**Kick-off: ten-inch FPV quadcopter with stabilised camera**

Survey and site-security crews want an FPV quadcopter that carries a useful load and sends back a steady picture. The craft they fly now have fixed cameras, so the horizon tips whenever the aircraft banks. We plan 5,000 a year.

**What it must do**
- Fly on ten-inch propellers with 5 mm shafts, from the six-cell 22.2 V packs with XT90 plugs that crews already own.
- Lift 3 kg, battery included. Each motor mount must bear 38 N of thrust.
- Weigh 1,200 g without battery.
- Stay within 650 mm across and 600 mm fore and aft over the turning propellers, to suit the crews' vehicle racks.
- Point the camera from 50° above level to 90° below, and hold the horizon level in banks up to 40°.
- Report its satellite position, and keep separate radio links for control and video.
- Keep flying under control if the camera's electrics fail.

**What it must fit**
- Flight electronics with four M3 holes on a 30.5 mm square.
- Motors with four M3 holes on a 19 mm circle.

**Where it works**
- Dry weather, 0 to 40 °C, from flat ground.
- Hard landings happen. A crew must be able to replace a damaged corner in the field and leave the electronics in place.

**Cost**
Parts made to our drawings should come to less than 100 dollars a craft.

**Who makes it**
We are a mid-sized maker of light electromechanical equipment. We have sheet-metal, machining, printing and assembly departments. Outside, we can call on moulders, foundries, forges, composite shops, spring and wire makers, platers, circuit-board assemblers and the usual catalogue suppliers.

Please come back with a layout, the sums behind it, and a plain list of what is missed or still needs a test.

# The design

**1. What 3 kg asks of each rotor**

At the brief's limits the craft weighs 4.2 kg, or 4.2 × 9.81 / 4 = 10.3 N a rotor. As designed it comes to 4.34 kg and 10.6 N. I estimate 7,000 rpm and 0.18 N m for that hover. The hard case is one rotor at 38 N, which bends its arm upward.

**2. Direct drive, sized for long hovers**

A 31 × 15 mm stator wound for 900 rpm/V gives 9.55 / 900 = 0.0106 N m an ampere.
- Rated torque is 0.4 N m, against 0.18 in the hover.
- At 60 A it gives 0.64 N m, and an estimated 38 N at 13,300 rpm.
- Two 5 × 11 × 5 bearings with 12 mm between them carry the 5 mm shaft. Lift pulls the lower bearing against a shoulder in the motor base.

Each propeller is 258 mm across, with three blades of about 150 mm pitch.

**3. A wide X, because the camera needs the nose**

The motors stand 320 mm apart across and 274 mm fore and aft. The discs clear each other by 62 and 16 mm, and the turning propellers span 578 × 532 mm.

A square X of the same 421 mm diagonal puts the motors 149 mm from the centre line. Its discs would reach in to 149 − 129 = 20 mm, where a 45 mm wide nose box has its floor level with the blade tips. Here they stop at 31 mm, about 8 mm clear of the box.

**4. Four loose arms between two plates**

A one-piece frame has fewer joints, but one bad landing scraps it all. I clamp each arm between two 3 mm plates with three M3 bolts. One is also a bolt of the electronics stack. An open notch in the arm's root lets the arm slide off that bolt, so the boards stay in place. The motor leads part at a plug on the arm.

**5. Aluminium for cost, pockets for mass**

Carbon laminate would save about 100 g over the frame. Thick carbon plate costs several times as much as aluminium, wears tools quickly and needs dust extraction. The cost aim decides for aluminium:
- 7075-T6 for the 7 mm arms, which take the knocks;
- 6061-T6 for the plates, soft enough for press nuts.

Six triangular pockets under each shank leave a 1 mm skin, two side rails and a 1.5 mm zigzag rib against twist. They remove 6 × 237 mm² × 6 mm = 8.5 cm³, or 24 g an arm.

The weakest shank section lies 138 mm from the motor, with a second moment of about 385 mm⁴. Stress is 38 × 138 × 4.0 / 385 = 54 MPa. I allow 85 MPa at pocket corners, against about 500 MPa yield and 160 MPa in fatigue.

**6. A bay just high enough for the boards**

Columns of 20 mm hold the 2 mm top plate. The speed controller and flight board sit on silicone grommets, and the stack bolts end 3 mm below the plate. The battery lies on a 3 mm rubber pad above. The video transmitter is screwed flat to the bottom plate, which takes its heat.

The flight board has separate fuses for flight, video and gimbal. A short in the camera then leaves the controls powered.

**7. Camera under a nose box, not under the belly**

The gimbal and its mounts need 41 mm from the box floor to the underside of the head. Under the belly that means legs longer than 41 mm. Ahead of the frame, under a raised box, the head hangs 7.5 mm above the ground and the craft lands on its bolt heads and two rubber feet.

The box lid is one nylon moulding with two posts. A steel standoff inside each post takes the screw load.

**8. Two small motors turn the camera directly**

Geared servos have backlash that shows in the picture. Hollow 12 mm brushless motors have none, and the wires to the tilt motor and camera run through the roll motor's shaft.
- Roll turns about 3.3 kg mm². Reaching 300°/s in 0.1 s takes 3.3 × 10⁻⁶ × 52 = 0.17 mN m, against 1 mN m rated. Tilt turns less.
- Travel is ±45° in roll, and 60° up to 100° down in tilt. Moulded lugs stop it about 5° later.
- Four silicone balls of 0.45 N/mm carry 35 g: √(1,800 / 0.035) / 2π = 36 Hz. The loaded rotors turn at 117 Hz, so about a tenth of their vertical shake passes.

**9. A soft tail for everything that needs sky**

The tail holds the satellite receiver and two antennas, which plastic leaves unscreened. TPU survives knocks. The rear columns pass right through it, so the top plate is clamped on metal.

**10. Supply and wires**

The XT90 feeds a four-in-one 60 A controller through 10 AWG leads. The flight processor holds the motors to 90 A in all, and to 120 A for 10 s, where they lift an estimated 108 N. That is 2.5 times the loaded weight. The nose loom is tied under the top plate and again to the left post, to keep it out of the propellers.

**Making, at 5,000 a year**
- Arms, bottom and middle plates: drilled and routed, tumbled, anodised. Pockets all open to one side.
- Top plate and box cover: laser cut, as they are flat with through holes only.
- Motor bases, bells, camera shell: turned, then milled, so the fits are round and true.
- Flux rings and the gimbal's brass pivot turned; shafts headed, thread rolled and ground.
- Box tub: milled, with corner radii that suit end mills.
- Propellers, lid, gimbal base, yoke, side covers and caps, camera face: moulded in PA6-GF30, with draft on the deep walls. Tail: moulded in TPU. The volume pays for the moulds.
- Battery pad and gap pad: die cut.
- Flight, radio and gimbal boards: from a board assembler.
- Bought: stators, magnets, bearings, gimbal motors, camera, speed controller, transmitter, receiver, antennas, plugs, columns and screws.

**Assembly**
1. Press the nuts into the middle plate, clamp the arms, add the columns.
2. Build and balance the motors, then bolt them on.
3. Fit speed controller, flight board, capacitor, transmitter and radio board.
4. Slide the loaded tail on its columns and close the top plate.
5. Build gimbal and box on the bench. Thread the gimbal wires before their housings go on.
6. Plug in the loom, bolt the box down through its posts, tie the loom.
7. Fit antennas, test, and fit propellers last. Tighten their nuts to 1.5 N m.

To change an arm: cut the tie round its plug (at the rear left, the tape too), unplug the motor, take out the arm and column bolts, loosen the stack bolt and slide the arm outward.

**Check against the brief**

| Target | Verdict |
|---|---|
| Ten-inch propellers, 5 mm shaft | Met: 258 / 25.4 = 10.2 inches, on a 5 mm shaft |
| 22.2 V packs, XT90 | Met: XT90 plug, and a controller rated for six cells |
| 3 kg with battery | Met by calculation: 108 N of lift for 42.6 N of weight; thrust to be tested |
| 38 N a mount | Met by calculation for the arm: 54 MPa, 85 at corners. To be tested: fatigue, and the rubber washer that passes each motor's lift to its bearing at 38 / 18.5 = 2 MPa; if it creeps, a steel spring washer must replace it. The bolts and plates at the arm's root are still to be calculated |
| 1,200 g dry | Missed: about 1,340 g. Carbon would still miss it, by 1,340 − 100 − 1,200 = 40 g, and would cost the video transmitter its heat sink. So before release either lighter parts must save the 140 g within the 100 dollars, or the buyer must accept the weight. The model still lacks those lighter parts. |
| 650 × 600 mm | Met: 578 × 532 mm over the propellers; antennas laid back reach about 3 mm further aft |
| Camera 50° up, 90° down, 40° bank | Met in travel: 60°, 100° and 45°, which leaves 10° of tilt for the craft's own pitch. The buyer must say whether steeper flight needs the full range. How level it holds the horizon is to be tested |
| Position, two radio links | Receiver and two separate links provided; reception to be tested |
| Control after a camera fault | Fuses provided; to be tested |
| 30.5 mm square, 19 mm circle | Met: four M3 places on each, drawn at 30.5 and 19 mm |
| Dry, 0 to 40 °C | To be tested. The camera shell runs about 25 K over still air |
| Flat ground | Met: 7.5 mm under the level camera, about 2 mm at full roll |
| Hard landings | To be tested |
| Corner changed in the field | Met, with a fresh cable tie for the plug (at the rear left, fresh tape too) |
| Under 100 dollars | Not costed. Aluminium plate, flat cut parts and mouldings serve it, but all made parts, the three boards included, need quotes at 5,000 a year |

**Trade-offs and open points**
- At rated torque a motor plug carries 31 A rms against its 30 A rating. The hover needs less than half that. Before release a bigger plug must go in, or the flight processor must hold steady torque to 0.38 N m.
- There is no main fuse; the current limit is in software, which can't break a short. The battery lead needs a fuse, or the buyer must agree to fly without one.
- The bay is open, and bearing shields and varnish are the motors' only seals, so rain is excluded.
- At 60° up, the box edge stands about 20° above the line of sight and may enter a wide picture. At the brief's 50° it stands about 35° above; the camera's field of view must be chosen to suit.
- Between its ties, the loom's longest wire, pulled straight toward a propeller, is estimated to stop only 4 mm short of the disc. A third tie must shorten that span; it isn't in the model yet.
- The arms' first bending mode is estimated at 58 Hz, between the gimbal mounts and the rotors. It needs a shake test.

design.py (build123d, millimetres) builds the pieces and their assembly, and ends with product, the parts list, where each made piece names the folder of its shop programs. Its other words: bodies: what moves as one, the first standing still; joins: how the copies of a body hold; joints: a tree, each at 0 in the pose drawn; holds_by: the pair that keeps a setting, or hand, or load; stops: copies that meet at the end of a range; cables: drawn only; order: each copy with the way it comes from, and how far; show: about six seconds of the product at work; carries: the load of its use; yearly: how many are made in a year; spec: the ratings, loads, sizes and flows of such a product; drives: what moves each axis; tools: tool points with their payload; balances: it walks, flies, swims or balances. Part 1 of 3:

FILE: design.py
"""Ten-inch FPV quadcopter with a two-axis gimbal camera. The nose points to -y, the craft's left is +x."""
import math

from build123d import *


UP = (Align.CENTER, Align.CENTER, Align.MIN)
DOWN = (Align.CENTER, Align.CENTER, Align.MAX)
SIDES = (-1, 1)
CORNERS = [(-1, 1), (-1, -1), (1, 1), (1, -1)]  # rotors 1 to 4: rear right, front right, rear left, front left
M2_CLEAR, M3_CLEAR = 2.2, 3.2

DRAFT = 1  # degrees, on the mouldings' deep walls
LEAN = math.tan(math.radians(DRAFT))

# ---- Frame. An outline is a list of corners (x, y, radius); a symmetric one gives its left half.
ARM_ALLOY, PLATE_ALLOY = "aluminium 7075-T6", "aluminium 6061-T6"
FRAME_SKIN = 1  # arms and bottom plate are pocketed from below to this skin, as the metal is heavier than carbon
MOTOR_X, MOTOR_Y, ARM_ANGLE = 160, 137, 35
PLATE_T, ARM_T, TOP_T, PAD_T = 3, 7, 2, 3  # the pad stands 0.6 over the screw heads beside it
COLUMN_H, COLUMN_AF, BRASS_AF = 20, 5.5, 4.7
BOTTOM_Z = 3  # the craft rests on its bolt heads
ARM_Z = BOTTOM_Z + PLATE_T
MID_Z = ARM_Z + ARM_T
DECK_Z = MID_Z + PLATE_T
TOP_Z = DECK_Z + COLUMN_H
PAD_Z = TOP_Z + TOP_T
COLUMN, ARM_BOLT = (26, 31), (24.5, 52)
NOSE_COLUMN, TAIL_COLUMN = (17.5, -91), (14, 128)
STACK_PITCH = 30.5  # standard flight stack, M3
CLINCH_D, CLINCH_H = 4.2, 1.5
MOTOR_CIRCLE, MOTOR_HOLE_D = 19, 9  # standard 19 x 19 motor face: four M3 on a 19 mm circle
MOTOR_PITCH = MOTOR_CIRCLE / math.sqrt(2)
SPARE_Y, SPARE_PITCHES = -67, (20, 25.5)  # standard video board patterns, M2

BOTTOM_OUTLINE = [(0, -112, 0), (8, -112, 1.5), (11, -118, 2.5), (19, -114.5, 4), (22.5, -97, 10), (22.5, -90, 5), (17, -81, 10), (18.5, -67, 14),
                  (30, -58, 5), (36, -34, 4), (21.5, -16, 4), (21.5, 16, 4), (36, 34, 4), (30, 58, 5), (18.5, 66, 12), (16.5, 114, 20),
                  (19, 122, 8), (19, 133, 4.5), (10, 133, 4), (6, 126, 4), (0, 126, 0)]
NOSE_WINDOW = [(2, -84, 1.2), (8.5, -84, 1.5), (5, -97, 4), (2, -106, 1.2)]
BELLY_POCKETS, BELLY_CORNER = [(-65, 13, 32), (-32.5, 40, 25), (0, 35, 21), (32.5, 40, 25), (89, 13, 66)], 3.2  # y, width, length: clear of every screw head and of the capacitor's tie
NOSE_SLOT = (7.5, -104, 8, 2.2)  # x, y, length, width: takes the side plate of a fixed camera
MID_OUTLINE = [(0, -31, 0), (8, -31, 8), (17, -46, 8), (20, -58, 5), (30, -57, 5), (33, -43, 10), (35.5, -33, 3), (21.5, -17, 5),
               (21.5, 17, 5), (35.5, 33, 3), (33, 43, 10), (30, 57, 5), (20, 58, 5), (17, 46, 8), (8, 31, 8), (0, 31, 0)]
MID_HOLE_D = 14
TOP_OUTLINE = [(0, -98, 0), (9, -98, 3), (13, -110, 2), (18, -110, 3), (23.5, -96, 6), (23.5, -87, 6), (18, -78, 10), (18, -44, 4), (28, -37.5, 4),
               (31.5, -28.5, 4), (18.5, -12, 4), (18.5, 12, 4), (31.5, 28.5, 4), (28, 37.5, 4), (17, 44, 4), (17, 120, 6), (19.5, 128, 5),
               (16.5, 133.5, 4), (10.5, 132.5, 4), (6, 120, 5), (0, 115, 6)]
TOP_TRIANGLE = [(-12, 23, 1.2), (0, 12.5, 1.2), (12, 23, 1.2)]
TOP_VENT = [(2.6, -47, 0.8), (2.6, -59, 0.8), (6, -63.6, 0.8), (6, -42.4, 0.8)]  # a slot with slanted ends
TOP_SLOTS = [(8.7, 58, 26, 5.5), (8.7, 92, 32, 5.5)]  # x, y, length, width
PAD_OUTLINE = [(0, -68, 0), (11.5, -68, 2), (16.5, -62, 2), (16.5, -45, 2), (21, -41, 2), (21, -16, 2), (17.5, -12, 2), (17.5, 12, 2), (21, 16, 2),
               (21, 39, 2), (16, 43, 2), (16, 117, 2), (13, 122, 2), (0, 110, 5)]
PAD_TRIANGLE = [(-15, 26, 0.6), (0, 11.5, 0.6), (15, 26, 0.6)]
PAD_WINDOWS = [[(0, -61, 0), (9, -61, 3), (9, -41, 3), (0, -41, 0)],
               [(0, 40, 2), (10.5, 47, 2), (10.5, 67, 2), (0, 75, 2)],
               [(0, 83, 3), (10.5, 75, 0.6), (10.5, 109, 0.6), (0, 102, 4)]]

# The arm's head and shank are given along and across the arm from the motor axis, its root in the frame.
ARM_HEAD = [(-21, -8.3, 15), (-12, -14, 4), (-3.5, -14, 1.5), (0, -11.5, 2.5), (3.5, -14, 1.5), (12, -14, 4), (17, -6, 6), (30.5, 2, 2.5),
            (28, 7.5, 3), (11.5, 14, 4), (3.5, 14, 1.5), (0, 11.5, 2.5), (-3.5, 14, 1.5), (-12, 14, 4), (-21, 8.3, 15)]
SHANK_END, SHANK_HALF = -155, 11.8
ARM_ROOT = [(21, 55.5, 4), (13, 43, 8), (0.2, 27, 2), (0.2, 10.5, 1.5), (21, 10.5, 2), (21, 18, 4)]
ROOT_NOTCH = (3.8, 14)  # width and length: an arm slides off its stack bolt, and the boards stay in place
TRUSS_U, TRUSS_BAYS, TRUSS_PITCH, TRUSS_W, TRUSS_RIB, TRUSS_CORNER = -138, 6, 21, 14, 1.5, 2.2  # under the shank, two rails carry the thrust and a zigzag rib the twist
ROOT_POCKET = [(u, v, TRUSS_CORNER) for u, v in ((-168, 3), (-192.5, -1), (-199, -11), (-177, -12))]  # between the bolts, which clamp on full thickness
FOOT = (17.5, 3.2)  # under each front guard tip, level with the bolt heads and ahead of the gimbal, so that the frame lands first

# ---- Rotor motor, 3115 outrunner. Heights are from the top of the arm.
BASE_D, BASE_FLOOR, BASE_RIM_H, BASE_RIM_T, LEG_W, LEG_FILLET = 36, 5, 7.4, 1.5, 8, 7.2
LEG_GAP = [(LEG_W / math.sqrt(2) + x, y, r) for x, y, r in ((0, 0, LEG_FILLET), (BASE_D, -BASE_D, 0), (BASE_D, BASE_D, 0))]
TUBE_D, TUBE_H, TUBE_BORE, SEAT_D = 14, 23.5, 9.6, 15.6
BEARING = (5, 7.1, 7.15, 11, 5)  # 685: bore, inner ring, outer ring's bore, outside, width
BEARING_Z, BEARING_SEAT = (1.5, TUBE_H - BEARING[4]), BEARING[3] - 0.01
STATOR_D, STATOR_Z, STATOR_H, SLOTS, TOOTH_W, COIL_OVER = 31, 8, 15, 12, 2.4, 2
MAGNETS, MAGNET_SPAN, AIR_GAP = 14, 21, 0.25
FINGER_W, FINGER_H = 1.2, 2  # the bell's fingers stand between the magnets and set their pitch
BELL_D, RING_BORE, RING_H = 38, 35, 16.5
BELL_Z = STATOR_Z + STATOR_H
SPIGOT_H, BELL_RECESS_D, BELL_RECESS_H, BELL_RIM_H, BELL_H, BELL_BORE = 1.5, 32.6, 2.6, 3.8, 7, 6
BELL_WINDOW = [(8.8, 0, 1.6), (14.2, -9, 1.6), (16.6, 0, 14), (14.2, 9, 1.6)]
BELL_SLOT = [(9, 2.6, 1.1), (9, -2.6, 1.1), (18, 0, 1.1)]  # the small window in each spoke
WINDOW_BEVEL = 0.4
SHAFT_D, SHAFT_Z, SHAFT_TOP, SHAFT_THREAD = 5, 0.5, 49.5, 11  # standard propeller shaft, M5 x 0.8
COLLAR_D, STEP_D, STEP_H, SHAFT_SEAT_H, END_TAP = 8, 6.8, 0.6, 4.1, 6
SHAFT_JOURNAL = SHAFT_D - 0.01  # g5: the rotor slides into its bearings by hand, and out again once the end screw is off
PRESS, RING_PRESS = 0.04, 0.08  # interference of the shaft in the bell, and of the bell in the ring
SHIM_T, CUSHION_T = 0.2, 0.8
BEARING_GAP = BEARING_Z[1] - BEARING_Z[0] - BEARING[4]  # a spacer spans it, so that the end screw holds both inner rings against the collar
LEAD_D, LEAD_PITCH, LEAD_Z = 2.8, 2.9, 1.9

# ---- Propeller
PROP_R, BLADES, HUB_D, HUB_H, HUB_DRAFT, PROP_BORE = 129, 3, 17, 10.5, 0.6, 5.1
HUB_CORES = (6, 5.5, 2.8, 8)  # count, radius, diameter, depth of the holes that core the hub
GATE_DIMPLE = (4.2, 1.25)  # diameter, depth: in one the sprue's stub is drilled off below the seat, two more balance it
BLADE_EDGE, CAMBER = 0.7, 0.04
# radius, chord, angle, thickness, height and sweep of the chord's middle
BLADE = [(4, 12, 32, 6.4, 4.9, 0), (9, 15.2, 33, 5, 5.2, 0.2), (15, 18.5, 32.8, 3.9, 5.7, 0.3), (22, 21.5, 31.5, 3.2, 6.1, 0.4),
         (32, 23.5, 29.5, 2.8, 6.3, 0.5), (45, 23.5, 26.5, 2.5, 6.3, 0.5), (60, 21.3, 22.5, 2.2, 6.2, 0.5), (80, 17.7, 17.5, 1.9, 5.8, 0.4),
         (100, 13.8, 13.5, 1.6, 5.3, 0.2), (115, 11.2, 11.5, 1.4, 4.9, -0.1), (124, 8.9, 10.5, 1.2, 4.6, -0.6), (PROP_R, 6, 10, 1, 4.4, -1.6)]
PROP_Z, PROP_WASHER_T = BELL_Z + BELL_H, 1
NUT_H, NUT_THREAD, NUT_INSERT = 7.1, 5.1, 1.6  # DIN 6926 M5
BLADE_ANGLES, BELL_ANGLES = (64, 84.5, 3, 49.5), (53, 1, 0, 78)

# ---- Motor plugs, along the arm from the motor axis
PLUG_U, PLUG_W, PLUG_H, PLUG_MID, PLUG_CAP, PLUG_PITCH = (-132, -132, -124, -136), 16.5, 8, 14, 7.5, 4.6
PLUG_GRIP = (2, 2.2, 1.5, 0.15)  # count, pitch, radius and depth of the flutes between a cap's grip ribs
TIE_W, TIE_T = 2.5, 1
TAPE_U, TAPE_W = -138, 22
SLEEVE_U, SLEEVE_L = -41, 26

# ---- Boards
BOARD_T, GROMMET_FLANGE, GROMMET_HOLE = 1.6, 1.9, 4
GROMMET_H = BOARD_T + 2 * GROMMET_FLANGE
STACK_Z = DECK_Z + CLINCH_H
ESC_SIZE, ESC_Z, ESC_PADS_Y, ESC_PAD_X, ESC_BATTERY_X = (43, 46), STACK_Z + GROMMET_FLANGE, (10, 6, 2), 19.5, 5
FLIGHT_SIZE, FLIGHT_Z = 41, ESC_Z + GROMMET_H
RADIO_SIZE, RADIO_Y, RADIO_HOLE, SPACER_H = (34, 54), 92, (13.5, 23.5), 12
RADIO_Z = ARM_Z + SPACER_H
VTX_SIZE, VTX_PITCH, VTX_H, VTX_TAP = 28, 20, 6, 4
CAP_D, CAP_L, CAP_Y, CAP_SLOT_X = 12.5, 25, 50.5, 7.4
SOCKET_H, SOCKET_MOUTH = 2.9, 4.2  # JST SH, 1 mm pitch
# Sockets of each board: ways, x, y, turn; unturned, the mouth looks to -y
FLIGHT_SOCKETS = {"esc": (10, -4.95, -17.1, 0), "box": (6, 6.95, -17.1, 0), "radio": (12, -3, 17.1, 180)}
RADIO_SOCKETS = {"flight": (12, -2, -23.6, 0), "gps": (4, -6.3, 23.6, 180), "video": (5, 5.8, 23.6, 180)}
GIMBAL_SOCKETS = {"flight": (6, -6, 14.85, 180), "camera": (5, -10, -9.5, 0), "roll": (7, 0, -9.5, 0), "tilt": (7, 11, -9.5, 0)}
SOCKET_WAYS = (4, 5, 6, 7, 10, 12)  # no plug with battery volts fits another socket within its reach
RADIO_UFL = (0, 17)

# ---- Tail
TAIL_W, TAIL_WALL, TAIL_ENDS, TAIL_CORNERS, TAIL_EDGE = 37.5, 2, (123.2, 186.5), (4.7, 5), 2  # width and ends at the rim; front and rear corner; the radius along the deck
TAIL_Z, TAIL_BORE = 16, 5.8  # the round sleeves clear the columns' corners at any angle; rubber spacers press them up to the top plate
RELIEF, RELIEF_PITCH, RELIEF_T, BATTERY_LEAD_D = (2.6, 126.5, 29.5), 6.8, 3, 5.5  # a comb that grips the 10 AWG battery leads
TAIL_SHOULDER, TAIL_RAMP, TAIL_HEEL = 39, (156, 166), 176  # height behind the cap; from y to y that the deck rises to it; y where the rim turns up
TAIL_STERN_Z, TAIL_MOUTH, TAIL_ROOM_Y = 26, 19.6, 132.5  # lower edge of the slanted back; width between the sleeves, and where they end
CAP_ENDS, CAP_CORNERS, CAP_TOP, CAP_CROWN, CAP_BLEND = (139.5, 176.5), (15, 11), 51.5, 4, 3.5  # the tail's cap: from y to y, front and rear corner, height, radii at its top and foot
GPS_Y, GPS_Z = 158.5, CAP_TOP - TAIL_WALL
GPS_SIZE, GPS_H, GPS_COLLAR, GPS_GRIP = 22, 8, (1.2, 7.8), 0.1  # a collar (wall, height) under the roof is this much a side tight on the receiver
GPS_SHOULDER, GPS_BARB = 5.6, (12, 0.8, 0.2, 0.3)  # a barb in each wall catches the receiver under its shoulder: length, reach, room, height of its flank and of its land
SMA_X, SMA_AT, SMA_ANGLE, SMA_D, SMA_HOLE, SMA_NUT_T = 10.5, (180.5, 33.5), 45, 6.35, 6.5, 2  # SMA, 1/4-36
SMA_WALL, SMA_THREAD = 2.5, 10
ANTENNA_D, KNUCKLE, WHIP_L, WHIP_D, WHIP_LEAN, WHIP_SPLAY = 9.4, 21.7, 98, (10, 8.2), 10.5, 13.7
XT90_AT, XT90_TURN, XT90_SIZE, XT90_PITCH = (-12, 189), -60, (22, 21, 10), 11  # length, width, height

# ---- Nose box
BOX_Y, BOX_SIZE, BOX_CORNER, BOX_WALL, TUB_H, COVER_T = -131.5, 45, 4, 1.5, 16.5, 1
POST_D, POST_BORE, POST_H, LID_T, LID_SINK_D, LID_BEVEL = 12, 6.4, 28, 2.5, 4.5, 0.5
POST_STUD, POST_TAP = 8, 10  # a steel standoff inside each of the lid's posts holds the top plate and seats the lid, so that no post is squeezed
GUSSET_T, GUSSET_Y = 2.4, (-108.5, -97)  # the web that runs forward from each post, flush with the lid's side: its thickness, and its edge at the lid and at the foot
LID_Z = PAD_Z + POST_H
BOX_Z = LID_Z - COVER_T - TUB_H
LID_PITCH, BOSS_H, LID_TAP = 38, 10.8, 6
BOSSES = [(-15, -2.5), (15, -2.5), (7, 15.2)]  # the board is screwed on from above, the gimbal's two keepers from below
TUB_ROOM = [(21, 13.3, 3.3), (13.3, 21, 3.3)]  # one corner of the room over the bosses
TUB_WELL = [(21, -13.3, 3.3), (21, -5.7, 3.3), (12, -5.7, 2), (12, 0.7, 2), (21, 0.7, 3.3), (21, 13.3, 3.3), (14.8, 19.5, 3.3), (10, 19.5, 3.3), (10, 12.2, 2), (4, 12.2, 2),
            (4, 21, 3.3), (-13.3, 21, 3.3), (-21, 13.3, 3.3), (-21, 0.7, 3.3), (-12, 0.7, 2), (-12, -5.7, 2), (-21, -5.7, 3.3), (-21, -13.3, 3.3), (-13.3, -21, 3.3),
            (13.3, -21, 3.3)]  # the room between the bosses
TUB_NOTCH, TUB_HOLE = (-6, 10, 6), (-2, 14.5, 8)  # x, width and depth of the notch; x, y and diameter of the floor hole
TUB_SEAM = (-9, 0.4)  # y and depth of the vee that runs down each side
LID_FRONT, LID_CORNER, LID_TAPER = -153.5, 3, 1.4  # the sides close in by this angle from the rear corners, which are the posts themselves
LID_WINDOWS = (3, 12, -104.5, 9.6, 14)  # count, pitch, y, width, length
LID_CROSS = (-133, 32, 2.4)  # y, size, width of the ribs
GAP_PAD, GAP_PAD_CORNER = (-1.5, -124.5, 28, 12, 4), 1.5  # x, y, width, length, thickness: it leads the board's heat to the cover, and the drivers press 0.5 into it
TOP_LABEL, LABEL_T, LABEL_RELIEF = (-1.5, -124.5, 28, 12), 0.15, 0.25  # x, y, width, length; the lid's ribs stand clear of it
LABEL = (-124.5, 56, 15.5, 8.5)  # y, z, length, height
GIMBAL_BOARD, GIMBAL_BOARD_T = (36, 2.4), 1.2  # size and corner cut
GIMBAL_BOARD_Z = BOX_Z + BOSS_H
# The box's loom is tied under the top plate and to the left post, which leaves no span long enough to reach a propeller.
LOOM_D, LOOM_W, LOOM_TIE, LOOM_SLOT_X, POST_TIE_Z = 0.8, 6, (-5, -92), 4.2, 56  # wire, width of the six; x and y of the lower tie, its slots; the upper tie
TIE_SLOT, TIE_HEAD = (TIE_W + 3, 2.2), (4.4, 4.2, 3.4)

# ---- Gimbal. Sizes are from the point where its axes cross.
GIMBAL_Y, GIMBAL_Z, TILT, ROLL_RANGE, TILT_UP, TILT_DOWN = -146, 19, 20, 45, 60, 100  # the tilt counts from level
HEAD_D, HEAD_W, HEAD_CHAMFER, HEAD_WALL, FACE_Y, FACE_T = 23, 23, 1.1, 1.3, -9.3, 1.2
FACE_RIM, LENS_X, LENS_D, LENS_HOLE = (19.8, 13.2), 5.5, 4.2, 4.8
YOKE_IN, YOKE_OUT, YOKE_DISC_D, YOKE_H, YOKE_FRONT, YOKE_BACK, YOKE_WEB = 12.1, 15.2, 15, 11, 12.3, 16.5, 1.3
CHANNEL_H, CHANNEL_END, YOKE_SPREAD = 2.8, 14.4, 0.2  # the wires' way in each arm; the arms' inner faces part by their draft
SIDE_T, SIDE_END, SIDE_BEVEL, SIDE_SCREW = 1.1, 15.4, 0.3, (10.3, 3.3)
HUBCAP_D, HUBCAP_W, HUBCAP_END, HUBCAP_T = 13.8, 10, 14.6, 0.9  # the stepped cap on each side cover
HUBCAP_STEP, HUBCAP_RISE, HUBCAP_BEVEL = 10.6, 1, 0.4
HUBCAP_PIN = (1.2, 3, 2.3, 0.6)  # its central screw: thread, length, head's diameter and height
HUBCAP_BOSS, HUBCAP_PEG = 3.2, (12.8, 1.2, 0.8)  # the screw's boss; y, diameter and length of the peg that keeps the cap from turning
SERVO_D, SERVO_BELL_D, SERVO_H, SERVO_BORE, SERVO_BASE_PITCH, SERVO_TOP_PITCH, SERVO_TAP = 12, 11.4, 6.5, 2.8, 6.8, 6.2, 3.6
YOKE_BORE, ROTOR_SEAT_D, LEAD_IN = SERVO_D + 0.03, SERVO_BELL_D + 0.04, 0.3  # pilots of the tilt motor and the pivot
PIVOT_BEARING = (4, 5.8, 5.85, 9, 4)  # 684
PIVOT_SEAT_D, JOURNAL_D, PIVOT_BORE, PIVOT_SLOT = PIVOT_BEARING[3] - 0.01, PIVOT_BEARING[0] - 0.02, 2.1, (2.4, 2.2)
PIVOT_FLATS = 7  # at this width the brass pivot balances the tilt motor, so that the yoke hangs level with the power off
PIVOT_FLOAT = 0.7  # the motor alone locates the head along its axis; the bearing slides this far each way on the journal
PIVOT_BODY, PIVOT_L = YOKE_OUT - HEAD_W / 2 - PIVOT_FLOAT, YOKE_OUT - HEAD_W / 2 + PIVOT_BEARING[4] + PIVOT_FLOAT
CAMERA_SIZE, CAMERA_CORNER, CAMERA_SCREW, CAMERA_PAD = (16, 8, 5.1), 1.6, (2.8, -5.3), 3.5  # width, height, depth; x, y; metal under the screws' heads
CAMERA_FRONT, CAMERA_REAR_W = 1.4, 11  # depth of its wide front
# The head's room is milled in steps from the front; the camera lies on its floor.
ROOM_LEFT, ROOM_RIGHT, ROOM_FLOOR, ROOM_ROOF = YOKE_OUT - SERVO_H - HEAD_WALL, -6.9, -CAMERA_SIZE[1] / 2, FACE_RIM[1] / 2 + 0.2
HEAD_ROOMS = [(-FACE_RIM[0] / 2 - 0.2, FACE_RIM[0] / 2 + 0.2, -ROOM_ROOF, 1.6, 0.7), (-CAMERA_SIZE[0] / 2 - 0.2, CAMERA_SIZE[0] / 2 + 0.2, ROOM_FLOOR, 1.6, CAMERA_FRONT + 0.2),
              (ROOM_RIGHT, ROOM_LEFT, ROOM_FLOOR, 1.6, 5.3), (ROOM_RIGHT, ROOM_LEFT, ROOM_FLOOR, 2.6, 15.9)]  # from x, to x, floor, corner radius, depth
HEAD_GROOVES, GROOVE_SIZE, GROOVE_DEPTH = (0.5, 5), (17, 3), 5.5  # y; length, width: under the head, they shed heat and balance it
SHOULDER_D, SHOULDER_DEPTH = 8.4, 7.2  # the bore behind the bearing's seat
HANGER_T, HANGER_D, CRADLE_T, CRADLE_Z, SERVO_PLAY = 2, 16, 2, 41, 0.15
CRADLE_SIZE, CRADLE_BAY, CRADLE_KEEL = (39, 36), (16, 14), (20, 0.5)  # the keel (width, depth) under the plate is the draft of the mould's front slide
# Hollow balls of 0.45 N/mm each: the 35 g gimbal bounces at about 36 Hz and sways at 24, well under the rotors' 117 Hz in a loaded hover.
DAMPER_PITCH, DAMPER_D, DAMPER_WALL, DAMPER_NECK, DAMPER_LIP_D = 28, 10, 0.5, 5, 7
KEEPER_D, KEEPER_HOLE, KEEPER_GAP, DAMPER_WASHER_T = 3, 5.6, 1.5, 0.5  # two sleeves and washers stand clear of the gimbal, and only catch it in a knock
# Lugs end the travel about 5 degrees beyond each range, so that the cables can't wind up with the power off.
ROLL_LUG, ROLL_NOTCH = (7.6, 2, 2.5, 4), 67  # radius, sizes; half the angle of its notch
TILT_LUG, TILT_GROOVE = (10.4, 9.3, 2), (11, 5, 1.5)  # x and y of its tip and its width, on the left arm; radius, width and depth of its groove in the head
SERVO_NOTCH = (4, 2.8, 1.4)  # inner radius, width and depth of the notch in a gimbal motor's foot: its leads leave by the back (roll) or by the rim (tilt)
ROLL_LEAD_Z = 4.9  # where the roll motor's leads leave that notch, off its axis
ROLL_LEAD_SLOT = (2.8, 1.8)  # in the hanger: it passes the last crimped contact beside the other five wires
CORE_D = 0.45  # the gimbal's wires: 32 AWG in PTFE, within the 0.4 to 0.8 that a JST SH contact crimps


# ---- Helpers
def outline(corners):
    """A face inside corners (x, y, radius), each rounded with its radius."""
    edges, ends = [], []
    for k, (x, y, r) in enumerate(corners):
        here = Vector(x, y)
        a, b = [(Vector(*corners[i % len(corners)][:2]) - here).normalized() for i in (k - 1, k + 1)]
        half = math.radians(a.get_angle(b)) / 2
        if r == 0 or half > 1.565:
            ends.append((here, here))
            continue
        ends.append((here + a * (r / math.tan(half)), here + b * (r / math.tan(half))))
        edges.append(Edge.make_three_point_arc(ends[-1][0], here + (a + b).normalized() * (r / math.sin(half) - r), ends[-1][1]))
    edges += [Edge.make_line(ends[k - 1][1], ends[k][0]) for k in range(len(ends))]
    face = Face(Wire(edges))
    return face if face.normal_at().Z > 0 else -face


def both_halves(half):
    """The corners of a whole outline from those of its half at x >= 0."""
    return [c for c in half if c[0] or c[2]] + [(-x, y, r) for x, y, r in half[::-1] if x]


def four_corners(corner):
    """The corners of a square outline from those of one quarter."""
    return [(x * c - y * s, x * s + y * c, r) for c, s in ((1, 0), (0, 1), (-1, 0), (0, -1)) for x, y, r in corner]


def pair(x, y):
    return [(s * x, y) for s in SIDES]


def four(x, y, at=0):
    return [(sx * x, at + sy * y) for sx, sy in CORNERS]


def square(pitch, at=0):
    return four(pitch / 2, pitch / 2, at)


def on_arm(x, y):
    """A point of the frame, along and across the rear left arm."""
    p = Vector(x - MOTOR_X, y - MOTOR_Y).rotate(Axis.Z, -ARM_ANGLE)
    return p.X, p.Y


def shank_half(u):
    return ARM_HEAD[-1][1] + (SHANK_HALF - ARM_HEAD[-1][1]) * (u - ARM_HEAD[-1][0]) / (SHANK_END - ARM_HEAD[-1][0])


def truss_bay(k):
    """The corners of a three-sided pocket under the shank; every second one points the other way."""
    u, side, slant = TRUSS_U + k * TRUSS_PITCH, SIDES[k % 2], math.atan2(TRUSS_W, TRUSS_PITCH)
    half = TRUSS_PITCH - TRUSS_RIB / 2 / math.sin(slant)
    return [(u + along, side * (TRUSS_W / 2 - inward), TRUSS_CORNER) for along, inward in ((-half, 0), (half, 0), (0, half * math.tan(slant)))]


def turned(profile):
    """The half section (radius, z) of a round piece, to be revolved about z."""
    return Plane.XZ * outline([(*p, 0)[:3] for p in profile])


def ring(bore, outside, height):
    with BuildPart() as part:
        Cylinder(outside / 2, height, align=UP)
        Cylinder(bore / 2, height, align=UP, mode=Mode.SUBTRACT)
    return part.part


def tapped(d, pitch, start, end, male=False):
    return {"male": male, "d": d, "pitch": pitch, "from": list(start), "to": list(end)}


FRAME_BOLTS = four(*COLUMN) + four(*ARM_BOLT) + square(STACK_PITCH)
END_COLUMNS = pair(*NOSE_COLUMN) + pair(*TAIL_COLUMN)
PRESS_NUTS = four(*ARM_BOLT) + square(STACK_PITCH)
RADIO_SCREWS = four(*RADIO_HOLE, RADIO_Y)
BOTTOM_SMALL_HOLES = RADIO_SCREWS + square(VTX_PITCH, RADIO_Y) + [p for pitch in SPARE_PITCHES for p in square(pitch, SPARE_Y)]
ARM_HOLES = square(MOTOR_PITCH) + [on_arm(*p) for p in (COLUMN, ARM_BOLT)]


# ---- Frame. Each plate and arm is cut in one piece, tumbled and anodised black.
def make_bottom_plate():
    with BuildPart() as part:
        extrude(outline(both_halves(BOTTOM_OUTLINE)), PLATE_T)
        for s in SIDES:
            extrude(outline([(s * x, y, r) for x, y, r in NOSE_WINDOW]), PLATE_T, mode=Mode.SUBTRACT)
        with BuildSketch():
            with Locations(pair(*NOSE_SLOT[:2])):
                SlotOverall(*NOSE_SLOT[2:], rotation=90)
            with Locations(pair(CAP_SLOT_X, CAP_Y)):  # for the capacitor's tie
                SlotOverall(*TIE_SLOT, rotation=90)
            with Locations(FRAME_BOLTS + END_COLUMNS):
                Circle(M3_CLEAR / 2)
            with Locations(BOTTOM_SMALL_HOLES):
                Circle(M2_CLEAR / 2)
        extrude(amount=PLATE_T, mode=Mode.SUBTRACT)
        with BuildSketch():
            for y, width, length in BELLY_POCKETS:
                with Locations((0, y)):
                    RectangleRounded(width, length, BELLY_CORNER)
        extrude(amount=PLATE_T - FRAME_SKIN, mode=Mode.SUBTRACT)
    return part.part


def make_middle_plate():
    with BuildPart() as part:
        extrude(outline(both_halves(MID_OUTLINE)), PLATE_T)
        with BuildSketch():
            Circle(MID_HOLE_D / 2)
            with Locations(four(*COLUMN)):
                Circle(M3_CLEAR / 2)
            with Locations(PRESS_NUTS):
                Circle(CLINCH_D / 2)
        extrude(amount=PLATE_T, mode=Mode.SUBTRACT)
    return part.part


def make_top_plate():
    with BuildPart() as part:
        extrude(outline(both_halves(TOP_OUTLINE)), TOP_T)
        for s in SIDES:
            extrude(outline([(x, s * y, r) for x, y, r in TOP_TRIANGLE]), TOP_T, mode=Mode.SUBTRACT)
            extrude(outline([(s * x, y, r) for x, y, r in TOP_VENT]), TOP_T, mode=Mode.SUBTRACT)
        with BuildSketch():
            for x, y, length, width in TOP_SLOTS:
                with Locations(pair(x, y)):
                    SlotOverall(length, width, rotation=90)
            with Locations(LOOM_TIE), Locations(pair(LOOM_SLOT_X, 0)):  # for the tie of the box's loom
                SlotOverall(*TIE_SLOT, rotation=90)
            with Locations(four(*COLUMN) + END_COLUMNS):
                Circle(M3_CLEAR / 2)
        extrude(amount=TOP_T, mode=Mode.SUBTRACT)
    return part.part


def make_battery_pad():
    with BuildPart() as part:
        extrude(outline(both_halves(PAD_OUTLINE)), PAD_T)
        for s in SIDES:
            extrude(outline([(x, s * y, r) for x, y, r in PAD_TRIANGLE]), PAD_T, mode=Mode.SUBTRACT)
        for window in PAD_WINDOWS:
            extrude(outline(both_halves(window)), PAD_T, mode=Mode.SUBTRACT)
    return part.part


def make_arm():
    """Rear right and front left; z points down."""
    root, (u, v) = [(*on_arm(x, y), r) for x, y, r in ARM_ROOT], on_arm(STACK_PITCH / 2, STACK_PITCH / 2)
    with BuildPart() as part:
        with BuildSketch():
            add(outline(ARM_HEAD + [(SHANK_END, SHANK_HALF, 20)] + root + [(SHANK_END, -SHANK_HALF, 30)]))
            Circle(MOTOR_HOLE_D / 2, mode=Mode.SUBTRACT)
            with Locations(ARM_HOLES):
                Circle(M3_CLEAR / 2, mode=Mode.SUBTRACT)
            with Locations((u - ROOT_NOTCH[1] / 2, v)):
                SlotCenterToCenter(ROOT_NOTCH[1], ROOT_NOTCH[0], mode=Mode.SUBTRACT)
        extrude(amount=ARM_T)
        with BuildSketch(Plane.XY.offset(FRAME_SKIN)):
            add(outline(ROOT_POCKET))
            for k in range(TRUSS_BAYS):
                add(outline(truss_bay(k)))
        extrude(amount=ARM_T - FRAME_SKIN, mode=Mode.SUBTRACT)
    return part.part


def make_mirrored_arm():
    with BuildPart() as part:
        add(make_arm())
        mirror(about=Plane.XZ, mode=Mode.REPLACE)
    return part.part


# ---- Rotor motor
def make_motor_base():
    """Four legs with upturned ends round a tube that holds the bearings inside and the stator outside."""
    r, seat, low, high = BASE_D / 2, BEARING_SEAT / 2, BEARING_Z[0] + BEARING[4], BEARING_Z[1]
    with BuildPart() as part:
        revolve(turned([(seat + 0.3, 0), (r, 0), (r, BASE_RIM_H), (r - BASE_RIM_T, BASE_RIM_H), (r - BASE_RIM_T, BASE_FLOOR), (SEAT_D / 2, BASE_FLOOR),
                        (SEAT_D / 2, STATOR_Z), (TUBE_D / 2, STATOR_Z), (TUBE_D / 2, TUBE_H - 0.4), (TUBE_D / 2 - 0.4, TUBE_H), (seat + 0.3, TUBE_H),
                        (seat, TUBE_H - 0.3), (seat, high), (TUBE_BORE / 2, high), (TUBE_BORE / 2, low), (seat, low), (seat, 0.3)]), Axis.Z)
        for k in range(4):
            extrude(Rot(0, 0, 90 * k) * outline(LEG_GAP), BASE_RIM_H, mode=Mode.SUBTRACT)
        with Locations(square(MOTOR_PITCH)):
            Cylinder(3 / 2, BASE_FLOOR, align=UP, mode=Mode.SUBTRACT)
    return part.part


def make_bell():
    r, spigot, bore, recess = BELL_D / 2, (RING_BORE + RING_PRESS) / 2, BELL_BORE / 2, BELL_RECESS_D / 2
    section = turned([(recess, -FINGER_H), (spigot - 0.3, -FINGER_H), (spigot - 0.3, 0), (spigot, 0.3), (spigot, SPIGOT_H), (r, SPIGOT_H), (r, BELL_RIM_H - 0.6),
                      (r - 0.8, BELL_RIM_H + 0.2), (HUB_D / 2, BELL_H), (bore, BELL_H), (bore, BELL_RECESS_H + 0.3), (bore + 0.3, BELL_RECESS_H), (recess, BELL_RECESS_H)])
    with BuildPart() as part:
        revolve(Rot(0, 0, 45) * section, Axis.Z)
        for k in range(4):
            extrude(Rot(0, 0, 90 * k) * outline(BELL_WINDOW), BELL_H, mode=Mode.SUBTRACT)
        crown = part.faces().filter_by(GeomType.CONE).sort_by(SortBy.AREA)[-1]
        chamfer(crown.inner_wires().edges(), WINDOW_BEVEL)
        for k in range(4):
            extrude(Rot(0, 0, 90 * k + 45) * outline(BELL_SLOT), BELL_H, mode=Mode.SUBTRACT)
        with BuildSketch():
            Circle(r)
            with PolarLocations(recess, MAGNETS, 180 / MAGNETS):
                Rectangle(4, FINGER_W, mode=Mode.SUBTRACT)
        extrude(amount=-FINGER_H, mode=Mode.SUBTRACT)
    return part.part


def make_balancing_putty():
    """A dab in the corner of the bell's recess; its size and place differ from rotor to rotor"""
    r = BELL_RECESS_D / 2
    with BuildPart() as part:
        revolve(turned([(r - 0.6, 1, 0.4), (r, 1), (r, BELL_RECESS_H), (r - 0.6, BELL_RECESS_H)]), Axis.Z, 12)
    return part.part


def make_flux_ring():
    with BuildPart() as part:
        Cylinder(BELL_D / 2, RING_H, align=UP)
        Cylinder(RING_BORE / 2, RING_H, align=UP, mode=Mode.SUBTRACT)
        chamfer(part.edges().filter_by(GeomType.CIRCLE).group_by(Axis.Z)[-1], 0.3)
    return part.part


def make_shaft():
    """The collar rests on the upper bearing's inner ring and takes the pull of the propeller nut."""
    r, journal, seat, collar = SHAFT_D / 2, SHAFT_JOURNAL / 2, (BELL_BORE + PRESS) / 2, BELL_Z + BELL_RECESS_H
    with BuildPart() as part:
        revolve(turned([(0, SHAFT_Z), (journal - 0.3, SHAFT_Z), (journal, SHAFT_Z + 0.3), (journal, TUBE_H), (STEP_D / 2, TUBE_H), (STEP_D / 2, TUBE_H + STEP_H),
                        (COLLAR_D / 2, TUBE_H + STEP_H), (COLLAR_D / 2, collar), (seat, collar), (seat, collar + SHAFT_SEAT_H - 0.3),
                        (seat - 0.3, collar + SHAFT_SEAT_H), (r, collar + SHAFT_SEAT_H), (r, SHAFT_TOP - 0.6), (r - 0.6, SHAFT_TOP), (0, SHAFT_TOP)]), Axis.Z)
        with Locations((0, 0, SHAFT_Z)):
            Cylinder(3 / 2, END_TAP, align=UP, mode=Mode.SUBTRACT)
            Cylinder(2.5 / 2, END_TAP + 1.5, align=UP, mode=Mode.SUBTRACT)
    return part.part


def make_stator_core():
    with BuildPart() as part:
        with BuildSketch():
            Circle(STATOR_D / 2)
            Circle(STATOR_D / 2 - 1.1, mode=Mode.SUBTRACT)
            with PolarLocations(STATOR_D / 2, SLOTS, 180 / SLOTS):
                Rectangle(4, 1.6, mode=Mode.SUBTRACT)
            with PolarLocations(11.5, SLOTS):
                Rectangle(6.6, TOOTH_W)
            Circle(8.8)
            Circle(TUBE_D / 2 + 0.02, mode=Mode.SUBTRACT)
        extrude(amount=STATOR_H)
    return part.part


def make_winding():
    """Twelve coils, the ring that links them, and the splice of the three leads."""
    with BuildPart() as coil:
        for r in (9, 10.25, 11.5, 12.75):
            with BuildSketch(Plane.YZ.offset(r)):
                SlotOverall(STATOR_H + 2 * COIL_OVER, 2 * r * math.tan(math.pi / SLOTS) - 0.3, rotation=90)
            extrude(amount=1.05)
        with BuildSketch(Plane.YZ.offset(9.2)):
            RectangleRounded(TOOTH_W + 1.2, STATOR_H + 2.2, 1.2)
        extrude(amount=4.4)
        with Locations((11.5, 0)):
            Box(8, TOOTH_W, STATOR_H, mode=Mode.SUBTRACT)
    with BuildPart() as part:
        with Locations((0, 0, STATOR_H / 2)), PolarLocations(0, SLOTS):
            add(coil.part)
        with Locations((0, 0, -COIL_OVER + 0.1)):
            add(ring(18.4, 22.4, 1.2))
        with Locations((-12, 0, 0.3 - STATOR_Z)):
            Box(2.8, 8.6, STATOR_Z - COIL_OVER + 0.2, align=UP)
    return part.part


def make_magnet():
    inner, outer = STATOR_D / 2 + AIR_GAP, RING_BORE / 2 - 0.02
    with BuildPart() as part:
        revolve(turned([(inner, 0), (outer, 0), (outer, STATOR_H), (inner, STATOR_H)]), Axis.Z, MAGNET_SPAN)
    return part.part


def make_end_screw():
    with BuildPart() as part:
        Cylinder(7.5 / 2, 1.4, align=UP)
        Cylinder(3 / 2, 4, align=DOWN)
        with BuildSketch(Plane.XY.offset(1.4)):
            RegularPolygon(1, 6, major_radius=False)
        extrude(amount=-1.1, mode=Mode.SUBTRACT)
    return part.part


# ---- Propeller
def blade_line(row, hand, side):
    """Points from trailing to leading edge on a blade's back (side 1), face (-1) or mean line (0)."""
    r, chord, angle, thick, height, sweep = row
    width, rise = chord * math.cos(math.radians(angle)), chord * math.sin(math.radians(angle))
    points = []
    for f in (0, 0.2, 0.4, 0.6, 0.75, 0.88, 0.96, 1):
        belly = math.sin(math.pi * f ** 1.7) ** 0.8 if 0 < f < 1 else 0
        z = height + rise * (f - 0.5) + CAMBER * chord * 4 * f * (1 - f) + side * (BLADE_EDGE + (thick - BLADE_EDGE) * belly) / 2
        points.append(Vector(r, hand * (sweep + width * (f - 0.5)), z))
    return points


def blade_spline(points):
    return Edge.make_spline(points, parameters=[0, 0.2, 0.4, 0.6, 0.75, 0.88, 0.96, 1])


def blade_section(row, hand):
    back, face = blade_line(row, hand, 1), blade_line(row, hand, -1)
    return Face(Wire([blade_spline(back), Edge.make_line(back[-1], face[-1]), blade_spline(face), Edge.make_line(face[0], back[0])]))


def make_propeller_ccw():
    count, radius, core_d, depth = HUB_CORES
    lean = math.tan(math.radians(HUB_DRAFT))
    with BuildPart() as blade:
        loft([blade_section(row, 1) for row in BLADE])
    with BuildPart() as part:
        Cone(HUB_D / 2, HUB_D / 2 - lean * HUB_H, HUB_H, align=UP)
        with PolarLocations(0, BLADES):
            add(blade.part)
        Cone(PROP_BORE / 2, PROP_BORE / 2 + lean * HUB_H, HUB_H, align=UP, mode=Mode.SUBTRACT)
        with Locations((0, 0, HUB_H)), PolarLocations(radius, count, 180 / count):
            Cone(core_d / 2 - 2 * lean * depth, core_d / 2, depth, align=DOWN, mode=Mode.SUBTRACT)
        with PolarLocations(radius, BLADES):
            Cone(GATE_DIMPLE[0] / 2, 0, GATE_DIMPLE[1], align=UP, mode=Mode.SUBTRACT)
    return part.part


def make_propeller_cw():
    with BuildPart() as part:
        add(make_propeller_ccw())
        mirror(about=Plane.XZ, mode=Mode.REPLACE)
    return part.part


def make_propeller_nut():
    with BuildPart() as part:
        with BuildSketch():
            RegularPolygon(4, 6, major_radius=False)
        extrude(amount=NUT_THREAD)
        revolve(turned([(0, 0), (5.9, 0), (5.9, 1), (3.95, 2.1), (3.95, NUT_H, 0.35), (3.25, NUT_H), (3.25, NUT_THREAD + NUT_INSERT), (3.5, NUT_THREAD + NUT_INSERT),
                        (3.5, NUT_THREAD), (0, NUT_THREAD)]), Axis.Z)
        Cylinder(SHAFT_D / 2, NUT_H, align=UP, mode=Mode.SUBTRACT)
    return part.part


# ---- Plugs, ties and sleeves of the motor leads; x runs along the arm, z = 0 is its top
def make_plug_body():
    with BuildPart() as part:
        with BuildSketch(Plane.YZ), Locations((0, PLUG_H / 2)):
            RectangleRounded(PLUG_W, PLUG_H, 3)
        extrude(amount=PLUG_MID / 2, both=True)
    return part.part


def make_plug_cap():
    count, pitch, radius, depth = PLUG_GRIP
    with BuildPart() as part:
        with BuildSketch(Plane.YZ.offset(PLUG_MID / 2)), Locations((0, PLUG_H / 2)):
            RectangleRounded(PLUG_W, PLUG_H, 3)
        extrude(amount=PLUG_CAP)
        fillet(part.edges().group_by(Axis.X)[-1], 0.7)
        with BuildSketch(Plane.YZ.offset(PLUG_MID / 2 + PLUG_CAP)), Locations((0, PLUG_H / 2)), GridLocations(PLUG_PITCH, 1, 3, 1):
            Circle(LEAD_D / 2 + 0.3)
        extrude(amount=-2, mode=Mode.SUBTRACT)
        with Locations([((PLUG_MID + PLUG_CAP) / 2, 0, z) for z in (depth - radius, PLUG_H + radius - depth)]), GridLocations(pitch, 1, count, 1):
            Cylinder(radius, PLUG_W, rotation=(90, 0, 0), mode=Mode.SUBTRACT)
    return part.part


def round_arm(half, thick):
    """The section of arm and plug together, grown by thick."""
    return Plane.YZ * outline(both_halves([(0, -ARM_T - thick, 0), (half + thick, -ARM_T - thick, thick), (half + thick, thick / 4, thick),
                                           (PLUG_W / 2 - 1 + 0.6 * thick, PLUG_H + thick, 3 + thick), (0, PLUG_H + thick, 0)]))


def make_cable_tie():
    half = shank_half(min(PLUG_U) - TIE_W / 2)
    with BuildPart() as part:
        extrude(round_arm(half, TIE_T), TIE_W / 2, both=True)
        extrude(round_arm(half, 0), TIE_W / 2, both=True, mode=Mode.SUBTRACT)
        with Locations((0, -2.5, PLUG_H)):
            Box(*TIE_HEAD, align=UP)
        with Locations((0, -2.5, PLUG_H + 1.6)):
            Box(TIE_W, 1.2, 2, align=UP, mode=Mode.SUBTRACT)
    return part.part


def make_tape():
    half = shank_half(TAPE_U - TAPE_W / 2)
    with BuildPart() as part:
        extrude(round_arm(half, 0.4), TAPE_W / 2, both=True)
        extrude(round_arm(half, 0), TAPE_W / 2, both=True, mode=Mode.SUBTRACT)
    return part.part


def make_lead_sleeve():
    with BuildPart() as part:
        with BuildSketch(Plane.YZ), Locations((0, LEAD_Z)):
            SlotOverall(2 * LEAD_PITCH + 2 * LEAD_Z, 2 * LEAD_Z)
            SlotOverall(2 * LEAD_PITCH + LEAD_D + 0.1, LEAD_D + 0.1, mode=Mode.SUBTRACT)
        extrude(amount=SLEEVE_L)
    return part.part


# ---- Boards and bought electrics
def make_speed_controller():
    with BuildPart() as part:
        with BuildSketch():
            RectangleRounded(*ESC_SIZE, 4)
            with Locations(square(STACK_PITCH)):
                Circle(GROMMET_HOLE / 2, mode=Mode.SUBTRACT)
        extrude(amount=BOARD_T)
        with Locations((0, 0, BOARD_T)), GridLocations(5.7, 6.2, 6, 4):  # 24 transistors
            Box(4.8, 5.2, 1, align=UP)
        with GridLocations(16, 14, 2, 2):  # a controller for each motor
            Box(5, 5, 1, align=DOWN)
    return part.part

def make_terminal():
    with BuildPart() as part:
        Box(4.4, 3.6, 2.2, align=UP)
        fillet(part.edges().group_by(Axis.Z)[-1] + part.edges().filter_by(Axis.Z), 1.1)
    return part.part


def make_flight_board():
    with BuildPart() as part:
        with BuildSketch():
            RectangleRounded(FLIGHT_SIZE, FLIGHT_SIZE, 3)
            with Locations(square(STACK_PITCH)):
                Circle(GROMMET_HOLE / 2, mode=Mode.SUBTRACT)
        extrude(amount=BOARD_T)
    return part.part


def make_radio_board():
    with BuildPart() as part:
        with BuildSketch():
            RectangleRounded(*RADIO_SIZE, 2)
            with Locations(four(*RADIO_HOLE)):
                Circle(M2_CLEAR / 2, mode=Mode.SUBTRACT)
        extrude(amount=BOARD_T)
    return part.part


def make_gimbal_board():
    half, cut = GIMBAL_BOARD[0] / 2, GIMBAL_BOARD[1]
    with BuildPart() as part:
        extrude(outline(four_corners([(half, half - cut, 0), (half - cut, half, 0)])), GIMBAL_BOARD_T)
        with Locations(BOSSES):
            Cylinder(M2_CLEAR / 2, GIMBAL_BOARD_T, align=UP, mode=Mode.SUBTRACT)
    return part.part


def make_socket(ways):
    """A keyed JST SH socket; the mouth looks to -y."""
    with BuildPart() as part:
        with Locations((0, -0.45)):
            Box(ways + 2, 4.3, SOCKET_H, align=UP)
        with Locations((0, 1 - SOCKET_MOUTH, 0.2)):
            Box(ways + 1, 2, SOCKET_H - 0.4, align=UP)
    return part.part


def make_coax_socket():
    with BuildPart() as part:
        Box(2.6, 2.6, 0.4, align=UP)
        Cylinder(1.1, 2.5, align=UP)
        with Locations((0, 1.5, 1.7)):
            Box(1.6, 3, 1.6)
    return part.part


def make_grommet():
    with BuildPart() as part:
        revolve(turned([(1.5, 0), (3, 0, 0.5), (3, GROMMET_FLANGE), (GROMMET_HOLE / 2, GROMMET_FLANGE), (GROMMET_HOLE / 2, GROMMET_FLANGE + BOARD_T),
                        (3, GROMMET_FLANGE + BOARD_T), (3, GROMMET_H, 0.5), (1.5, GROMMET_H)]), Axis.Z)
    return part.part


def make_capacitor():
    with BuildPart() as part:
        Cylinder(CAP_D / 2, CAP_L)
        fillet(part.edges().filter_by(GeomType.CIRCLE), 0.8)
    return part.part


def make_capacitor_tie():
    """Round the capacitor and through two slots in the bottom plate; z = 0 is the plate's top."""
    def loop(grow):
        half = CAP_SLOT_X - 1.1 + grow
        return Plane.XZ * outline(both_halves([(0, -PLATE_T - grow, 0), (half, -PLATE_T - grow, grow), (half, CAP_D + grow, CAP_D / 2 + grow), (0, CAP_D + grow, 0)]))
    with BuildPart() as part:
        extrude(loop(TIE_T), TIE_W / 2, both=True)
        extrude(loop(0), TIE_W / 2, both=True, mode=Mode.SUBTRACT)
        with Locations((-CAP_SLOT_X - 1, 0, 4)):
            Box(3.4, 4.4, 4.2)
    return part.part


def make_video_transmitter():
    """It lies flat on the bottom plate, in thermal paste: the frame is its heat sink, and 6 mm of air lie over its fins."""
    with BuildPart() as part:
        with BuildSketch():
            RectangleRounded(VTX_SIZE, VTX_SIZE, 2)
        extrude(amount=VTX_H)
        with Locations((0, 0, VTX_H)), GridLocations(3, 1, 8, 1):  # fins
            Box(1.6, VTX_SIZE, 1.5, align=DOWN, mode=Mode.SUBTRACT)
        with Locations(square(VTX_PITCH)):
            Cylinder(1, VTX_TAP, align=UP, mode=Mode.SUBTRACT)
    return part.part


def make_satellite_receiver():
    with BuildPart() as part:
        with BuildSketch():
            RectangleRounded(GPS_SIZE, GPS_SIZE, 2)
        extrude(amount=-GPS_SHOULDER)
        Box(GPS_SIZE - 7, GPS_SIZE - 7, GPS_H, align=DOWN)
    return part.part


def make_battery_plug():
    """XT90; x runs from its mouth to its leads."""
    length, width, height = XT90_SIZE

    def section(wall):
        w, low, high, cut = width / 2 - wall, wall, height - wall, 3 - wall / 2
        return Plane.YZ * outline([(y, z, 0.5) for y, z in ((-w, low), (w - cut, low), (w, low + cut), (w, high - cut), (w - cut, high), (-w, high))])
    with BuildPart() as part:
        extrude(section(0), length)
        extrude(section(1), 11, mode=Mode.SUBTRACT)
        with BuildSketch(Plane.YZ.offset(1)), Locations(pair(XT90_PITCH / 2, height / 2)):
            Circle(4.5 / 2)
        extrude(amount=10.5)
    return part.part


# ---- Tail
def sma_plane(side):
    """On the slanted back of the tail, with z along an antenna's socket."""
    return Plane((side * SMA_X, *SMA_AT), x_dir=(1, 0, 0), z_dir=Vector(0, 0, 1).rotate(Axis.X, -SMA_ANGLE))


def tail_plan(ends, corners, inset, wider=0):
    """A rounded outline at the level of the tail's rim, inset by a wall."""
    half = TAIL_W / 2 + wider - inset
    return Pos(0, 0, TAIL_Z) * outline(both_halves([(0, ends[0] + inset, 0), (half, ends[0] + inset, corners[0] - inset), (half, ends[1] - inset, corners[1] - inset), (0, ends[1] - inset, 0)]))


def tail_body(inset=0):
    """Deck, shoulder and slanted back, and the cap that grows out of them flush with the sides. With an inset, it is the room inside."""
    deck, shoulder, top = TOP_Z - inset, TAIL_SHOULDER - inset, CAP_TOP - inset
    back = lambda z: SMA_AT[0] + (SMA_AT[1] - z) / math.tan(math.radians(SMA_ANGLE)) - bool(inset) * SMA_WALL / math.sin(math.radians(SMA_ANGLE))
    ahead = TAIL_ENDS[0] - TAIL_WALL
    with BuildPart() as part:
        extrude(Plane.YZ * outline([(ahead, TAIL_Z, 0), (back(TAIL_Z), TAIL_Z, 0), (back(shoulder), shoulder, 3), (TAIL_RAMP[1], shoulder, 8), (TAIL_RAMP[0], deck, 8), (ahead, deck, 0)]),
                TAIL_W, both=True)
        extrude(tail_plan(CAP_ENDS, CAP_CORNERS, inset, 0.05), top - TAIL_Z + (not inset), taper=DRAFT)
        fillet(part.edges().filter_by(lambda e: TAIL_STERN_Z < (b := e.bounding_box()).min.Z and b.max.Z < top - 1 and b.size.X < TAIL_W and abs(e.center().X) < TAIL_W / 2 + 1), CAP_BLEND + inset)
        if inset:
            fillet(part.edges().group_by(Axis.Z)[-1], CAP_CROWN - inset)
            extrude(tail_plan((TAIL_ROOM_Y - inset, TAIL_ENDS[1]), TAIL_CORNERS, inset), top, taper=DRAFT, mode=Mode.INTERSECT)
        else:
            extrude(tail_plan(TAIL_ENDS, TAIL_CORNERS, 0), top - TAIL_Z, taper=DRAFT, mode=Mode.INTERSECT)
            sides = part.faces().filter_by(GeomType.PLANE).filter_by(lambda f: abs(f.normal_at().X) > 0.99)
            fillet(sides.edges().filter_by(lambda e: TAIL_STERN_Z < e.bounding_box().min.Z < top - 0.01), TAIL_EDGE)
            fillet(part.edges().group_by(Axis.Z)[-1], CAP_CROWN)
    return part.part


def tail_room():
    """All that lies under the tail's shell: its room, the mouth between the sleeves, and what is below the rim. The heel is open for the battery leads"""
    roof, far = TOP_Z - TAIL_WALL, 2 * TAIL_W
    with BuildPart() as part:
        extrude(Plane.YZ * outline([(TAIL_ENDS[0] - far, TAIL_Z - far, 0), (TAIL_ENDS[1] + far, TAIL_Z - far, 0), (TAIL_ENDS[1] + far, TAIL_STERN_Z, 0), (TAIL_ENDS[1], TAIL_STERN_Z, 0),
                                    (TAIL_HEEL, TAIL_Z, 5), (TAIL_ENDS[0] - far, TAIL_Z, 0)]), far, both=True)
        add(tail_body(TAIL_WALL))
        extrude(Plane.XZ.offset(-TAIL_ROOM_Y - TAIL_WALL) * outline(both_halves([(0, TAIL_Z, 0), (TAIL_MOUTH / 2, TAIL_Z, 0), (TAIL_MOUTH / 2 - 3 * LEAN * (roof - TAIL_Z), roof, 0), (0, roof, 0)])), far)
    return part.part


def tail_bore():
    """A column's way through a sleeve, with its lead-in."""
    mouth = TAIL_BORE / 2 + 0.6 * LEAN * (TOP_Z - TAIL_Z)
    with BuildPart() as part:
        revolve(turned([(0, TAIL_Z), (mouth + 0.3, TAIL_Z), (mouth, TAIL_Z + 0.3), (TAIL_BORE / 2, TOP_Z), (0, TOP_Z)]), Axis.Z)
    return part.part


def collar_barb():
    """On the collar's left wall, with its lead-in from the mouth; z = 0 is the roof."""
    (length, reach, room, land), (collar, high) = GPS_BARB, GPS_COLLAR
    face, wall, tip, top = (GPS_SIZE - GPS_GRIP) / 2, (GPS_SIZE + collar) / 2, GPS_SIZE / 2 - reach, -GPS_SHOULDER - room
    section = [(wall, top), (face, top), (tip, top - land), (tip, top - 2 * land), (face, -high), (wall, -high)]
    with BuildPart() as part:
        extrude(Plane.XZ * outline([(x, z, 0) for x, z in section]), length / 2, both=True)
    return part.part


def make_tail_housing(drilled=True):
    """The rear columns pass right through its two sleeves; the cap holds the satellite receiver, the slanted back the antennas, whose holes are drilled."""
    (x, y, z), (collar, high) = RELIEF, GPS_COLLAR
    with BuildPart() as part:
        add(tail_body())
        add(tail_room(), mode=Mode.SUBTRACT)
        with BuildPart():
            with BuildSketch(Plane.XY.offset(TOP_Z - TAIL_WALL / 2)), Locations((x, y)):
                Rectangle(2 * RELIEF_PITCH + 2, RELIEF_T)
            extrude(amount=z - BATTERY_LEAD_D - TOP_Z + TAIL_WALL / 2, taper=DRAFT)
            with BuildSketch(Plane.XZ.offset(-y)), Locations((x, z)), Locations(pair(RELIEF_PITCH / 2, 0)):
                Circle(BATTERY_LEAD_D / 2 - 0.15)
                Trapezoid(BATTERY_LEAD_D, BATTERY_LEAD_D + 1, 85, align=(Align.CENTER, Align.MAX))
            extrude(amount=RELIEF_T, both=True, mode=Mode.SUBTRACT)
        with BuildPart():
            with BuildSketch(Plane.XY.offset(GPS_Z)), Locations((0, GPS_Y)):
                RectangleRounded(GPS_SIZE + 2 * collar, GPS_SIZE + 2 * collar, 2 + collar)
            extrude(amount=-high, taper=DRAFT)
            with BuildSketch(Plane.XY.offset(GPS_Z - high)), Locations((0, GPS_Y)):
                RectangleRounded(GPS_SIZE - GPS_GRIP, GPS_SIZE - GPS_GRIP, 2)
            extrude(amount=high, taper=DRAFT / 2, mode=Mode.SUBTRACT)
        with Locations((0, GPS_Y, GPS_Z)), PolarLocations(0, 4):
            add(collar_barb())
        with Locations(pair(*TAIL_COLUMN)):
            add(tail_bore(), mode=Mode.SUBTRACT)
        if drilled:
            with Locations([sma_plane(s) for s in SIDES]):
                Cylinder(SMA_HOLE / 2, 2 * SMA_WALL + 1, mode=Mode.SUBTRACT)
    return part.part


def make_antenna_socket():
    """z = 0 is the face that bears on the inside of the wall."""
    with BuildPart() as part:
        with BuildSketch():
            RegularPolygon(4, 6, major_radius=False)
        extrude(amount=-2)
        Cylinder(SMA_D / 2, SMA_THREAD, align=UP)
        Cylinder(1.6, 7, align=DOWN)
    return part.part


def make_antenna_base():
    """The knuckle turns about x through the origin."""
    with BuildPart() as part:
        Cylinder(ANTENNA_D / 2, KNUCKLE - SMA_NUT_T, align=DOWN)
        Sphere(ANTENNA_D / 2)
        with Locations((0, 0, -4)):
            Box(3.6, 12, 10, align=UP, mode=Mode.SUBTRACT)
        Cylinder(1, 4, rotation=(0, 90, 0))
        with Locations((0, 0, SMA_NUT_T - KNUCKLE)):
            Cylinder(SMA_D / 2, 6.5, align=UP, mode=Mode.SUBTRACT)
    return part.part


def make_antenna_whip():
    """It folds toward +y; its heel stops it in line with the base, its shoulder at a right angle."""
    with BuildPart() as part:
        with Locations((0, 0, ANTENNA_D / 2)):
            Cone(WHIP_D[0] / 2, WHIP_D[1] / 2, WHIP_L, align=UP)
        split(bisect_by=Plane((0, 0, WHIP_L - 1.5), z_dir=(0, 0.6, 1)), keep=Keep.BOTTOM)
        extrude(Plane.YZ * outline([(-3.9, -4, 0), (3.9, -4, 3.85), (3.9, 5, 0), (-3.9, 5, 0)]), 1.75, both=True)
        Cylinder(1.02, 4, rotation=(0, 90, 0), mode=Mode.SUBTRACT)
    return part.part


# ---- Nose box
def make_box_tub():
    with BuildPart() as part:
        with BuildSketch():
            RectangleRounded(BOX_SIZE, BOX_SIZE, BOX_CORNER)
        extrude(amount=TUB_H)
        extrude(Pos(0, 0, BOSS_H) * outline(four_corners(TUB_ROOM)), TUB_H, mode=Mode.SUBTRACT)
        extrude(Pos(0, 0, BOX_WALL) * outline(TUB_WELL), TUB_H, mode=Mode.SUBTRACT)
        with Locations((TUB_NOTCH[0], BOX_SIZE / 2, TUB_H)):
            Box(TUB_NOTCH[1], 4 * BOX_WALL, TUB_NOTCH[2], align=DOWN, mode=Mode.SUBTRACT)
        with Locations(pair(BOX_SIZE / 2, TUB_SEAM[0])):
            Box(TUB_SEAM[1] * math.sqrt(2), TUB_SEAM[1] * math.sqrt(2), TUB_H, rotation=(0, 0, 45), align=UP, mode=Mode.SUBTRACT)
        with Locations(TUB_HOLE[:2]):
            Cylinder(TUB_HOLE[2] / 2, BOX_WALL, align=UP, mode=Mode.SUBTRACT)
        with Locations(square(DAMPER_PITCH)):
            Cylinder(DAMPER_NECK / 2, BOX_WALL, align=UP, mode=Mode.SUBTRACT)
        with Locations(BOSSES):
            Cylinder(1, BOSS_H, align=UP, mode=Mode.SUBTRACT)
        with Locations((0, 0, TUB_H)), Locations(square(LID_PITCH)):
            Cylinder(1, LID_TAP, align=DOWN, mode=Mode.SUBTRACT)
            Cylinder(0.8, LID_TAP + 1.2, align=DOWN, mode=Mode.SUBTRACT)
    return part.part


def make_cable_grommet():
    """z = 0 is the underside of the tub."""
    r = TUB_HOLE[2] / 2
    with BuildPart() as part:
        revolve(turned([(r - 1, -1.2, 0.5), (r + 1.2, -1.2, 0.5), (r + 1.2, 0), (r, 0), (r, BOX_WALL), (r + 1.2, BOX_WALL), (r + 1.2, BOX_WALL + 1.2, 0.5), (r - 1, BOX_WALL + 1.2, 0.5)]), Axis.Z)
    return part.part


def make_box_cover():
    with BuildPart() as part:
        with BuildSketch():
            RectangleRounded(BOX_SIZE, BOX_SIZE, BOX_CORNER)
            with Locations(square(LID_PITCH)):
                Circle(M2_CLEAR / 2, mode=Mode.SUBTRACT)
        extrude(amount=COVER_T)
    return part.part


def make_gap_pad():
    with BuildPart() as part:
        with BuildSketch():
            RectangleRounded(*GAP_PAD[2:4], GAP_PAD_CORNER)
        extrude(amount=GAP_PAD[4])
    return part.part
